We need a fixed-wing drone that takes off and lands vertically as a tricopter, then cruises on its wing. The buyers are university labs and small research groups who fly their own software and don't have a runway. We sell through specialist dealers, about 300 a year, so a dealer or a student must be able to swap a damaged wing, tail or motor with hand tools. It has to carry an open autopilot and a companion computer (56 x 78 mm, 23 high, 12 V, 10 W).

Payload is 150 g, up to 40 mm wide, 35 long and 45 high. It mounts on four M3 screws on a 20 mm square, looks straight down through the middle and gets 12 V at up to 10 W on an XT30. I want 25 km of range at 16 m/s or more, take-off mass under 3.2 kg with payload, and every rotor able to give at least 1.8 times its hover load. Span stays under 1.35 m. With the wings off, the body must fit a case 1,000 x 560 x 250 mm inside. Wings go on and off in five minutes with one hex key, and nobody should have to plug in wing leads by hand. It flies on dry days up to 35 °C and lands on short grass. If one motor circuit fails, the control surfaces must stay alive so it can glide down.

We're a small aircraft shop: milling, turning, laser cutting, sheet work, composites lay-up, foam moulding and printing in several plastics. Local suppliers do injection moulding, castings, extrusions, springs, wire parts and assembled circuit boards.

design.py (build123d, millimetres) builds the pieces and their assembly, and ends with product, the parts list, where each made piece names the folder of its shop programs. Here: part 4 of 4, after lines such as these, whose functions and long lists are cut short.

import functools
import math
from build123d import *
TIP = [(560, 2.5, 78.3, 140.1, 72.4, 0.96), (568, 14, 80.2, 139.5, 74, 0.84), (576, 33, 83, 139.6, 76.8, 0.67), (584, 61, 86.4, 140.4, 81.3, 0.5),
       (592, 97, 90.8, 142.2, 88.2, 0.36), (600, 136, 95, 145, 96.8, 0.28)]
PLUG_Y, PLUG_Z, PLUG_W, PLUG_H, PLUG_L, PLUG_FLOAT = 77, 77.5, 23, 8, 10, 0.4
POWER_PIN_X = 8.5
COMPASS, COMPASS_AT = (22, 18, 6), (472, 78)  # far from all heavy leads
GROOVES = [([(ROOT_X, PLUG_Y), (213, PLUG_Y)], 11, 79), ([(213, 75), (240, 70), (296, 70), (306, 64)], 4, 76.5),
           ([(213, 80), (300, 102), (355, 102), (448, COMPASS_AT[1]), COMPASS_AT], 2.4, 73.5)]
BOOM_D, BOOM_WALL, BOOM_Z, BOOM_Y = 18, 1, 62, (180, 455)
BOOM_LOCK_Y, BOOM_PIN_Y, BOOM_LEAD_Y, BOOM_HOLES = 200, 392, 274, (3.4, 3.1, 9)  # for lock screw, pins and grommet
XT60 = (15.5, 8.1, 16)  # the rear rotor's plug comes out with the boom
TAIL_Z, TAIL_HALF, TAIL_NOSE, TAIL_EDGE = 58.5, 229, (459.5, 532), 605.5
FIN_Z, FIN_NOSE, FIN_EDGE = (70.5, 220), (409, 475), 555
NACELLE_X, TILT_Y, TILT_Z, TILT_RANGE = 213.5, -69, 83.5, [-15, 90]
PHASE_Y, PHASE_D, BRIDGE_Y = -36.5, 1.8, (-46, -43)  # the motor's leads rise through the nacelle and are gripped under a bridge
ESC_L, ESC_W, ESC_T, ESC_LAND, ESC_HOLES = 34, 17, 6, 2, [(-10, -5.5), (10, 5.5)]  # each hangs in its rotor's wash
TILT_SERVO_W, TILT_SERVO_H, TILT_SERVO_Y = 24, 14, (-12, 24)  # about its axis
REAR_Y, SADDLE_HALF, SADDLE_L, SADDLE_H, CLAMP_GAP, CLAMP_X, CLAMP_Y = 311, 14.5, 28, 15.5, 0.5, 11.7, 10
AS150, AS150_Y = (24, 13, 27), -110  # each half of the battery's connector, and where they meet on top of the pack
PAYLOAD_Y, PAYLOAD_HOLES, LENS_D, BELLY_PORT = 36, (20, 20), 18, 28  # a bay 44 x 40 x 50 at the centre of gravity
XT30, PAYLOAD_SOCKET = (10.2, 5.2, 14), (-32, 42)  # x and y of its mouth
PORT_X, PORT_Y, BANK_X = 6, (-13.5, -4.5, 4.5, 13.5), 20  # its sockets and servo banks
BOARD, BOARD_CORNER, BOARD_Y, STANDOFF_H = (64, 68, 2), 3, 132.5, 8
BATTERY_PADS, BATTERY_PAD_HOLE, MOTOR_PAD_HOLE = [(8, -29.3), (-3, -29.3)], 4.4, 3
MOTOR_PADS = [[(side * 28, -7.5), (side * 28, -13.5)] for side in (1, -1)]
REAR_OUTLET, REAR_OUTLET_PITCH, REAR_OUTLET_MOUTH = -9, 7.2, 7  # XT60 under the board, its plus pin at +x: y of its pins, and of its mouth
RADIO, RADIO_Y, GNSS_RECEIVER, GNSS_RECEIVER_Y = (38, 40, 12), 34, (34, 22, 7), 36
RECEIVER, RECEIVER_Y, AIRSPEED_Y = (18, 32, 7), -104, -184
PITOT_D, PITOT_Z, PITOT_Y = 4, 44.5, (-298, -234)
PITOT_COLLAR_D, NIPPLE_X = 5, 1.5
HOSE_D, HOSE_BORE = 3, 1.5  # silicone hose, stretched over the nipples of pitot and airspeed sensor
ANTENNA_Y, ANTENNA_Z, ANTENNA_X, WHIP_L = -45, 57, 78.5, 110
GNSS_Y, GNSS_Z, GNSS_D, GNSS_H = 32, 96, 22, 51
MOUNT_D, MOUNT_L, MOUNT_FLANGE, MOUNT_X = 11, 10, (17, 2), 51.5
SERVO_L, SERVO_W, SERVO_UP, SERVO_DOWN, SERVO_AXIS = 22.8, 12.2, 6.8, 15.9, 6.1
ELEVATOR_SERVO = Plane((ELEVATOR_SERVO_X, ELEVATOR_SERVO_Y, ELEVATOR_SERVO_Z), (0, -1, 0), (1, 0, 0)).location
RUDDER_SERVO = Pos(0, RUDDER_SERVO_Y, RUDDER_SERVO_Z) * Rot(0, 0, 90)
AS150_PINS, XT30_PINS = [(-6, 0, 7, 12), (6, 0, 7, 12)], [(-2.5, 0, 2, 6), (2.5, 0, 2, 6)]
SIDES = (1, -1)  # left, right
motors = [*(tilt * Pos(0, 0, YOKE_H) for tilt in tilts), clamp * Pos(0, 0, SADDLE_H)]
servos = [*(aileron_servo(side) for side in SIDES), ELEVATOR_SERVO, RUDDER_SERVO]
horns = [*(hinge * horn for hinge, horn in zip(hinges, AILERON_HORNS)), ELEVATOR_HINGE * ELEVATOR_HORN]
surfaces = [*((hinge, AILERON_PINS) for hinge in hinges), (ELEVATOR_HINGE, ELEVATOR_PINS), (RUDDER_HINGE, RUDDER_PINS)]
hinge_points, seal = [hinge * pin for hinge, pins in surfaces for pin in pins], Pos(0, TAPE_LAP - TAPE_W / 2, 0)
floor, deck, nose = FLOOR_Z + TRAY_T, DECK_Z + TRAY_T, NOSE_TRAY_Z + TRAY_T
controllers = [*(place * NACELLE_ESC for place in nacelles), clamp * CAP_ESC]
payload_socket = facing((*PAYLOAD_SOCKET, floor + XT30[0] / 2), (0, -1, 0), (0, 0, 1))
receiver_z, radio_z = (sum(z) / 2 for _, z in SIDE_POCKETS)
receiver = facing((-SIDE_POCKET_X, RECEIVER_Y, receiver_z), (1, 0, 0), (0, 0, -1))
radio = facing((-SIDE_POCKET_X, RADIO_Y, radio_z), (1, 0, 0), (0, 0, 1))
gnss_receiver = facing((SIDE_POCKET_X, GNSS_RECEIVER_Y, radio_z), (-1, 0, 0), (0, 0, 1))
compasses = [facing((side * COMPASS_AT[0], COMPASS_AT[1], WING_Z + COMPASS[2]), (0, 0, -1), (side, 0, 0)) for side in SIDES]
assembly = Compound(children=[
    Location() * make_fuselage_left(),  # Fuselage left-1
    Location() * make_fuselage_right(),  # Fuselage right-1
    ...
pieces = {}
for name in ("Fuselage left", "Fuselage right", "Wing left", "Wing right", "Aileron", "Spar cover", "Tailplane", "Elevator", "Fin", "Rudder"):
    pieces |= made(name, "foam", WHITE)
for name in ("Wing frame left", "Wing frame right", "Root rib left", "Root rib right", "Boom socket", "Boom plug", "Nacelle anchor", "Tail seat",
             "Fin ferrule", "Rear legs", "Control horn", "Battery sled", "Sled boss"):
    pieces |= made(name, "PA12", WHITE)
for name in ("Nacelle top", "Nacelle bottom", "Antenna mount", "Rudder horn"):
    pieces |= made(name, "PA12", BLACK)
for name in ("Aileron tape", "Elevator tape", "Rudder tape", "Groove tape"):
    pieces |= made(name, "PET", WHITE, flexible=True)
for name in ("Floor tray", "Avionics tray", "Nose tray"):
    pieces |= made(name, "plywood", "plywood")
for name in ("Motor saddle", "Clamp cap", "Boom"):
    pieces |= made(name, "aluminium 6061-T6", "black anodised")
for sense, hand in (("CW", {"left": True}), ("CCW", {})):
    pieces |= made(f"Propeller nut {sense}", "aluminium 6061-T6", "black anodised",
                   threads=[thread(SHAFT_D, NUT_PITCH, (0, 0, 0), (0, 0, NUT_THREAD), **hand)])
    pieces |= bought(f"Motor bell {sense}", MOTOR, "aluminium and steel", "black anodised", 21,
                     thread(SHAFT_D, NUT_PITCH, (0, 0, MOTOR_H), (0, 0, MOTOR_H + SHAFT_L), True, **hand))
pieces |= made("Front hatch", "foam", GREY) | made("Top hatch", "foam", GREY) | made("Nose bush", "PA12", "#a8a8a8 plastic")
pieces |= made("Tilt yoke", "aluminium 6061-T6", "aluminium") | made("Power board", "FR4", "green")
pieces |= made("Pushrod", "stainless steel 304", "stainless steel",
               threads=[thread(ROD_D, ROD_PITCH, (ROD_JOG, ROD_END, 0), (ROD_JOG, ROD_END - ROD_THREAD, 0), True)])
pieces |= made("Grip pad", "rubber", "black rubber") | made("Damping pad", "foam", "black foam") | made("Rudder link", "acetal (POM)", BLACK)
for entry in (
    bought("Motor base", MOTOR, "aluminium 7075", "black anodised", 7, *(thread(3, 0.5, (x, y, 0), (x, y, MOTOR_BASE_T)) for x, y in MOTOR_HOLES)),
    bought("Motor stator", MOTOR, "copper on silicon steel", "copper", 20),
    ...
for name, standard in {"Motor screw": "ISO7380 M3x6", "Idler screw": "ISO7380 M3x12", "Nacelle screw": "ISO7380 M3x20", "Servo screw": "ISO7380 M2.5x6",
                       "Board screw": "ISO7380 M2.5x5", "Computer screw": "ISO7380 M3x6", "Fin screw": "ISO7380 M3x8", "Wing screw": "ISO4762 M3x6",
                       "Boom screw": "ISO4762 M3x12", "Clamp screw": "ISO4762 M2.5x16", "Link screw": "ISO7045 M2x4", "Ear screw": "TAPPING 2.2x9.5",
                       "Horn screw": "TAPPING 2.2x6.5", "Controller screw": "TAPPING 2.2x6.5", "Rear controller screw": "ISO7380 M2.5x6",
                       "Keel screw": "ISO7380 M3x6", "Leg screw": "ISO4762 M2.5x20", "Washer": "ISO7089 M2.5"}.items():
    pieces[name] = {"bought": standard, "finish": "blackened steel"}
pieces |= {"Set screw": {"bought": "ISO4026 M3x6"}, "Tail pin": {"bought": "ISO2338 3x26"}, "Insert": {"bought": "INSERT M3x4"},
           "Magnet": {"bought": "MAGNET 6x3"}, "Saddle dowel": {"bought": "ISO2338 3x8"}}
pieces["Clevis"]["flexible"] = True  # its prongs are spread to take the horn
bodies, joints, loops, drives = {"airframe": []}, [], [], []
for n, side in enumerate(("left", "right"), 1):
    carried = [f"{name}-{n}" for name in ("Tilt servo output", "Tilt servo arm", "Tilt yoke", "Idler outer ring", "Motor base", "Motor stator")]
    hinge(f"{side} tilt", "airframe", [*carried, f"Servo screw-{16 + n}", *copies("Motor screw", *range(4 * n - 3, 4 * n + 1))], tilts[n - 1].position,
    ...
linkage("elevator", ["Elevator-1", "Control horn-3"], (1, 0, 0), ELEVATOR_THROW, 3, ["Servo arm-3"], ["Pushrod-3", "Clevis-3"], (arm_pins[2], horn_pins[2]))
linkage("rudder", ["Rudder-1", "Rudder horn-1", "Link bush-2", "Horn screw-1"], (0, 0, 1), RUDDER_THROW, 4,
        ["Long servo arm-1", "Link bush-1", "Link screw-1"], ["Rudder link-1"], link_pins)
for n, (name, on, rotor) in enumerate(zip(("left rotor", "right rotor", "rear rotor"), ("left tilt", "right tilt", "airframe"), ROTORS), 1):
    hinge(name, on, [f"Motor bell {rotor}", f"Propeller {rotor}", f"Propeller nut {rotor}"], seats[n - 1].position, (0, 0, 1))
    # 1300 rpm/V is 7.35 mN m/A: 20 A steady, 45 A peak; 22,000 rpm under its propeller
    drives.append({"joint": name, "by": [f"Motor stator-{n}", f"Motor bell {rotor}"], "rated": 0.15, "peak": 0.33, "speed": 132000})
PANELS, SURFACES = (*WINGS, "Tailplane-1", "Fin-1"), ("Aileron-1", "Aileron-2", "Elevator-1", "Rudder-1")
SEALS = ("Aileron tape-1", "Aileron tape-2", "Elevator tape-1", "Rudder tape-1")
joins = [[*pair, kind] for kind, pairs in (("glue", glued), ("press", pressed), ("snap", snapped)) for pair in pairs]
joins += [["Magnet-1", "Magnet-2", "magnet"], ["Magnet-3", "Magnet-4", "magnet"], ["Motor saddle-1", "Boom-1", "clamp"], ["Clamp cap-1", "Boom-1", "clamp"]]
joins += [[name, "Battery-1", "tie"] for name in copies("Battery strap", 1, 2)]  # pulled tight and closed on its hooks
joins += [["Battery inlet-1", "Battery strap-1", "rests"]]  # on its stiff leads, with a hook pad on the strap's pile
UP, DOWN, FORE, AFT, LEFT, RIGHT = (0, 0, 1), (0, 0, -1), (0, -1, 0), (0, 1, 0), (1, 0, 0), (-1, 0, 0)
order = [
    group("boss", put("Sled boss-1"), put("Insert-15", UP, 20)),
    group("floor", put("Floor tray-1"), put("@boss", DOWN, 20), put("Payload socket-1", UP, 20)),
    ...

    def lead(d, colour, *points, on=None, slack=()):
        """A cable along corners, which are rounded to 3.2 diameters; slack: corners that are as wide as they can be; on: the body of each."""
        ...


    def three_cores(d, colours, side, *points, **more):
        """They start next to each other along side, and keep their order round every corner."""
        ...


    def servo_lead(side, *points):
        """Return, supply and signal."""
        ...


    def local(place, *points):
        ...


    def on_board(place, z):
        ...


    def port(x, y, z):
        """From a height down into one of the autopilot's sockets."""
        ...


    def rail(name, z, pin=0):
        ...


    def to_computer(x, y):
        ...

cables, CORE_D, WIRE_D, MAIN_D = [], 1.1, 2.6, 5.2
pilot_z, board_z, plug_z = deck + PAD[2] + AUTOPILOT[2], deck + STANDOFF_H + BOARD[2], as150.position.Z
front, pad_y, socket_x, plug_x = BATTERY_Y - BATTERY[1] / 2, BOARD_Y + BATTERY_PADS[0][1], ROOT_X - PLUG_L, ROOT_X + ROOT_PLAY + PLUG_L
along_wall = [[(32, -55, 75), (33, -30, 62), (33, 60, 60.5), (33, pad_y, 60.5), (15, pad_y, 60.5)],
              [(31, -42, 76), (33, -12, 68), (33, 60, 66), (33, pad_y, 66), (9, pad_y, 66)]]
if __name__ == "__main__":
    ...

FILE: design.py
    for k, (colour, way) in enumerate((("red", 1), ("black", -1))):
        x, pin_y, lane = way * AS150_PINS[1][0], PLUG_Y - way * POWER_PIN_X, 73 + 2.7 * k
        cables += [lead(MAIN_D, colour, (x, front, 47), (x, front - 17, 47), (x, front - 17, plug_z), (x, AS150_Y - AS150[2], plug_z)),
                   lead(MAIN_D, colour, (x, AS150_Y + AS150[2], plug_z), (x, -73, plug_z), *along_wall[k], on_board(BATTERY_PADS[k], board_z + 2))]
        for s, pads, place in zip(SIDES, MOTOR_PADS, controllers):
            u, v = s * (24.5 + 3.5 * k), s * (NACELLE_X - 4.1 + 2.7 * k)
            cables.append(lead(WIRE_D, colour, on_board(pads[k], board_z), on_board((u, pads[k][1]), 70.5), (u, 106, 70.5), (u, 96, PLUG_Z), (u, pin_y, PLUG_Z),
                               (s * socket_x, pin_y, PLUG_Z)))
            cables.append(lead(WIRE_D, colour, (s * plug_x, pin_y, PLUG_Z), (s * 68, pin_y, PLUG_Z), (s * 76, pin_y + 2 * way, 71.5), (s * 88, lane, 71),
                               (v, lane, 71), (v, 40, 71), (v, 16.5, 71.8), *local(place, *((ESC_L / 2 + run, v - s * NACELLE_X, 3) for run in (6, 0)))))
        x, outlet_z = way * WIRE_D / 2, board_z - BOARD[2] - XT60[1] / 2
        cables.append(lead(WIRE_D, colour, *(on_board((way * REAR_OUTLET_PITCH / 2, y), outlet_z) for y in (REAR_OUTLET_MOUTH - 3, 31.5)), (x, 180, 63),
                           (x, BOOM_LEAD_Y, 63), (x, BOOM_LEAD_Y, 46.5), *local(controllers[2], (-ESC_L / 2, 3 * way, 3))))
        cables.append(lead(HOSE_D, "white", (way * NIPPLE_X, PITOT_Y[1] + 6, PITOT_Z), (way * NIPPLE_X, -217, PITOT_Z), (way * 2.5, AIRSPEED_Y - 17, nose + 6),
                           (way * 2.5, AIRSPEED_Y - 12, nose + 6)))  # pitot and static hose
    # From the bridge on the nacelle, the phase leads (fine-stranded, in silicone) lie in a slack U over the servo, which takes up the tilt at a radius
    # of 7 or more: corners from the tilt axis, on the nacelle and on the yoke
    TILT_LOOP = [(0, PHASE_Y - TILT_Y, 9.4), (0, 19, 9.4), (-10.3, 9, 11.8), (-10.3, -12, 12.4)], [(7, -12, 14.5), (0, 11.3, 15), (0, 11.3, 25.4)]
    for s, tilt, place, servo, compass_place in zip(SIDES, ("left tilt", "right tilt"), controllers, servos, compasses):
        x, loop = s * NACELLE_X, [(s * (NACELLE_X + u), TILT_Y + y, TILT_Z + z) for u, y, z in sum(TILT_LOOP, [])]
        on = ["airframe"] * (2 + len(TILT_LOOP[0])) + [tilt] * len(TILT_LOOP[1])
        cables += three_cores(PHASE_D, ["black"] * 3, LEFT, *local(place, (-ESC_L / 2, 0, 3)), (x, PHASE_Y, 71.5), *loop, on=on, slack=(4, 5, 6))
        cables += [
            lead(2.4, "red", *rail("6VL" if s > 0 else "6VR", 71.2), *port(s * BANK_X, 8.5, 71.2)),
            lead(2.4, "orange", *port(s * BANK_X, -4, 73.4)[::-1], (s * 32, 75, 73.4), (s * 40, 75, PLUG_Z), (s * socket_x, 75, PLUG_Z)),
            lead(2, "grey", *port(s * PORT_X, PORT_Y[2], 81)[::-1], (s * 30, 80, 81), (s * 38, 80, PLUG_Z), (s * socket_x, 80, PLUG_Z)),
            lead(CORE_D, "white", (s * plug_x, PLUG_Y, PLUG_Z - 2), (s * 84, 77.8, 75.5), (s * 96, 77.8, 71), (x + s * 0.6, 77.8, 71), (x + s * 0.6, 16.5, 71),
                 *local(place, *((ESC_L / 2 + run, s * 0.6, 3) for run in (6, 0)))),
            lead(2, "grey", (s * plug_x, 80.5, PLUG_Z + 1), (s * 84, 80, 77.5), (s * 205, 80, 77), (s * 222, 82.3, 72.4),
                 *((s * u, y, 72.4) for u, y in GROOVES[2][0][1:-1]), *local(compass_place, (2 - COMPASS[0] / 2, 0, 3.1)))]
        cables += servo_lead(AFT, (s * plug_x, 80.3, PLUG_Z - 1.5), (s * 84, 80.3, 75.5), (s * 96, 80.3, 71), (x + s * 3.2, 80.3, 71), (x + s * 3.2, 21, 71),
                             (x + s * 3.2, 5, 76), (x + s * 7.5, -25, TILT_Z), (x + s * 7.5, TILT_Y + TILT_SERVO_Y[1], TILT_Z))
        cables += servo_lead(UP, (s * plug_x, 75, PLUG_Z + 1), (s * 90, 75, 74.5), *((s * u, y, 74.5) for u, y in GROOVES[1][0]),
                             *local(servo, *((SERVO_AXIS + run, 0, 4 - SERVO_DOWN) for run in (4.5, 0))))
    cables += three_cores(PHASE_D, ["black"] * 3, LEFT, *local(controllers[2], (ESC_L / 2, 0, 3)), (0, 340, 46.5), (25, 340, 46.5), (25, 340, 58),
                          (22, REAR_Y, 66), *local(motors[2], (22, 0, 1.3), (11, 0, 1.3)))
    for s, servo, ending in ((1, ELEVATOR_SERVO, [(-9.5, 501, 48), (-5.9, 512, 45)]), (-1, RUDDER_SERVO, [(-7.4, 497, 49), (-7.4, 506, 46.1), (0, 506, 46.1)])):
        z, lane, x = 62 - 1.9 * s, 0.9 + 2.1 * s, ending[0][0]
        way = [*port(s * BANK_X, 3, 76)[::-1], (lane, 96, 75), (lane, 108, 70.5), (lane, 136, 68), (s * 4, 165, 64), (s * 4, 210, 63.8), (s * 3.6, 370, 65.6),
               (s * 3.6, BOOM_PIN_Y + 5, 65.6), (-4.5, 440, z), (-4.5, BOOM_Y[1] - 2, z), (x, 463, z), (x, 480, z - 0.5), (x, 490, z - 10), *ending]
        cables += servo_lead(UP, *local(servo, (SERVO_AXIS, 0, 4 - SERVO_DOWN)), *way[::-1])
    jack_x = MOUNT_X - MOUNT_L - 5
    cables += [
        lead(CORE_D, "white", *port(-BANK_X, -0.5, 78.5)[::-1], (-10, 86, 78.5), (0.9, 94, 78.5), (0.9, 108, 70.5), (0.9, 136, 68), (0, 165, 65.1),
             (0, BOOM_LEAD_Y + 2.1, 65.1), (0, BOOM_LEAD_Y + 2.1, 48.6), *local(controllers[2], (-ESC_L / 2, 0, 1))),
        lead(2, "red", *rail("5V", 70.5), *port(PORT_X, PORT_Y[3], 70.5)),
        lead(2, "red", *rail("12V", 68, -2.5), (-20, 141, 67), (-33.5, 138, 60), (-34.5, 118, 54), *local(radio, (6.5, -36, 8), (6.5, 2 - RADIO[1] / 2, 8))),
        lead(2, "red", *rail("12V", 68.5), (-18, 145, 66), (-34, 146, 60), (-34, 146, 40), (-31.5, 118, 31),
             *local(payload_socket, (0, 0, -40), (0, 0, -XT30[2]))),
        lead(2, "red", *rail("12V", 68, 2.5), (-4.5, 144, 66.5), (-16, 151, 63), (-33.5, 151, 60), (-33.5, 151, 43), (0, 152, 34), *to_computer(0, 146)),
        lead(2, "grey", *local(radio, (1.5, 2 - RADIO[1] / 2, 8), (1.5, -52, 8)), (-19, 106, 51), (-19, 146, 51), *to_computer(-19, 146)),
        lead(2, "grey", *port(-PORT_X, PORT_Y[3], 70.7)[::-1], (-18, 94, 67.5), (-32, 93, 67.5), (-32, 93, 53.5), (-15, 104, 52), (-15, 146, 51),
             *to_computer(-15, 146)),
        lead(2, "grey", (-8, AIRSPEED_Y + 2, nose + 4), (-24, AIRSPEED_Y + 2, nose + 4), (-33, -140, 36), (-33, -110, 58), (-33, -60, 62), (-30, 4, 60),
             (-29.5, 45, 60), (-20, 54, 70), *port(-PORT_X, PORT_Y[0], 70)),
        lead(2, "grey", *local(receiver, (0, RECEIVER[1] / 2 - 2, 3.5), (0, RECEIVER[1] / 2 + 8, 3.5)), (-36, -62, 65), (-33, -30, 66), (-29.5, 14, 66),
             (-29.5, 56, 66), (-24, 63, 72), *port(-PORT_X, PORT_Y[1], 72)),
        lead(2, "grey", *local(gnss_receiver, (0, 9, 3.5), (0, 18.5, 3.5)), (22, 54.5, radio_z), (22, 54.5, 70), *port(PORT_X, PORT_Y[0], 70)),
        lead(1.8, "black", *local(radio, (-14, 18, 6), (-14, 38, 6)), (6 - jack_x, -30, 50), (6 - jack_x, ANTENNA_Y, ANTENNA_Z),
             (-jack_x, ANTENNA_Y, ANTENNA_Z)),
        lead(1.8, "black", *local(radio, (14, 18, 6), (14, 30, 6)), (-33, 4, 73), (-22, 4, 77), (22, 4, 77), (34, 4, 72.5), (39, 4, 63), (38, 2, 50),
             (jack_x - 6, -25, 50), (jack_x - 6, ANTENNA_Y, ANTENNA_Z), (jack_x, ANTENNA_Y, ANTENNA_Z)),
        # ahead of the joiner, with a loop that lets the top hatch be laid on the wing
        lead(1.8, "black", (0, GNSS_Y, GNSS_Z - MOUNT_L - 5), (0, GNSS_Y, 74.5), (-19, GNSS_Y, 74.5), (-19, 18, 74.5), (27, 18, 74.5), (27, 18, 56),
             *local(gnss_receiver, (-8, -26, 3.5), (-8, -10, 3.5))),
    ]

    def scene(seconds, step, tilt=(0, 0), roll=0, pitch=0, yaw=0, rear=None):
        turned = 1080 * step
        return {"seconds": seconds, "steady": True, "move": {
            "left rotor": -turned, "right rotor": turned, "rear rotor": 1080 * (rear or step), "left tilt": tilt[0], "right tilt": tilt[1],
            "left aileron servo": roll, "right aileron servo": -roll, "elevator servo": pitch, "rudder servo": yaw}}

    product = {
        "name": "SwiftWing S7 tilt-rotor VTOL aircraft",
        "yearly": 300,
        "pieces": pieces,
        "bodies": bodies,
        "joins": joins,
        "joints": joints,
        "loops": loops,
        "drives": drives,
        "balances": True,  # it flies
        "bends": [[tape, surface] for tape, surface in zip(SEALS, SURFACES)],
        # A payload is screwed to four holes in the floor, looks down through the belly, and has a 12 V socket beside it
        "tools": [{"on": "Floor tray-1", "at": [0, PAYLOAD_Y, floor + 20], "payload_kg": 0.15}],
        "cables": cables,
        "order": order,
        # on the ground the blades would strike past 80 degrees, so the autopilot holds the tilts to 75 until it flies
        "show": [scene(0.7, 1), scene(0.6, 2, (15, -15)), scene(0.6, 3, (-15, 15)), scene(0.9, 4, (45, 45)), scene(0.8, 5, (90, 90)),
                 scene(0.7, 6, (90, 90), 20, 20, 25, 5), scene(0.9, 7, (90, 90), -20, -20, -25, 5), scene(1.2, 9, rear=7)],
        # It flies in dry weather only: cooling air runs through the bay from the inlet to the belly's outlet
        "spec": {"size": [2 * TIP[-1][0], TAIL_EDGE - PITOT_Y[0], FIN_Z[1]], "grams": 2650, "volts": 22.2, "watts": 680,
                 "loads": [{"on": f"Motor base-{n}", "newtons": 20, "way": list(UP), "at": list(motor.position)}
                           for n, motor in enumerate(motors, 1)]},  # full thrust
    }
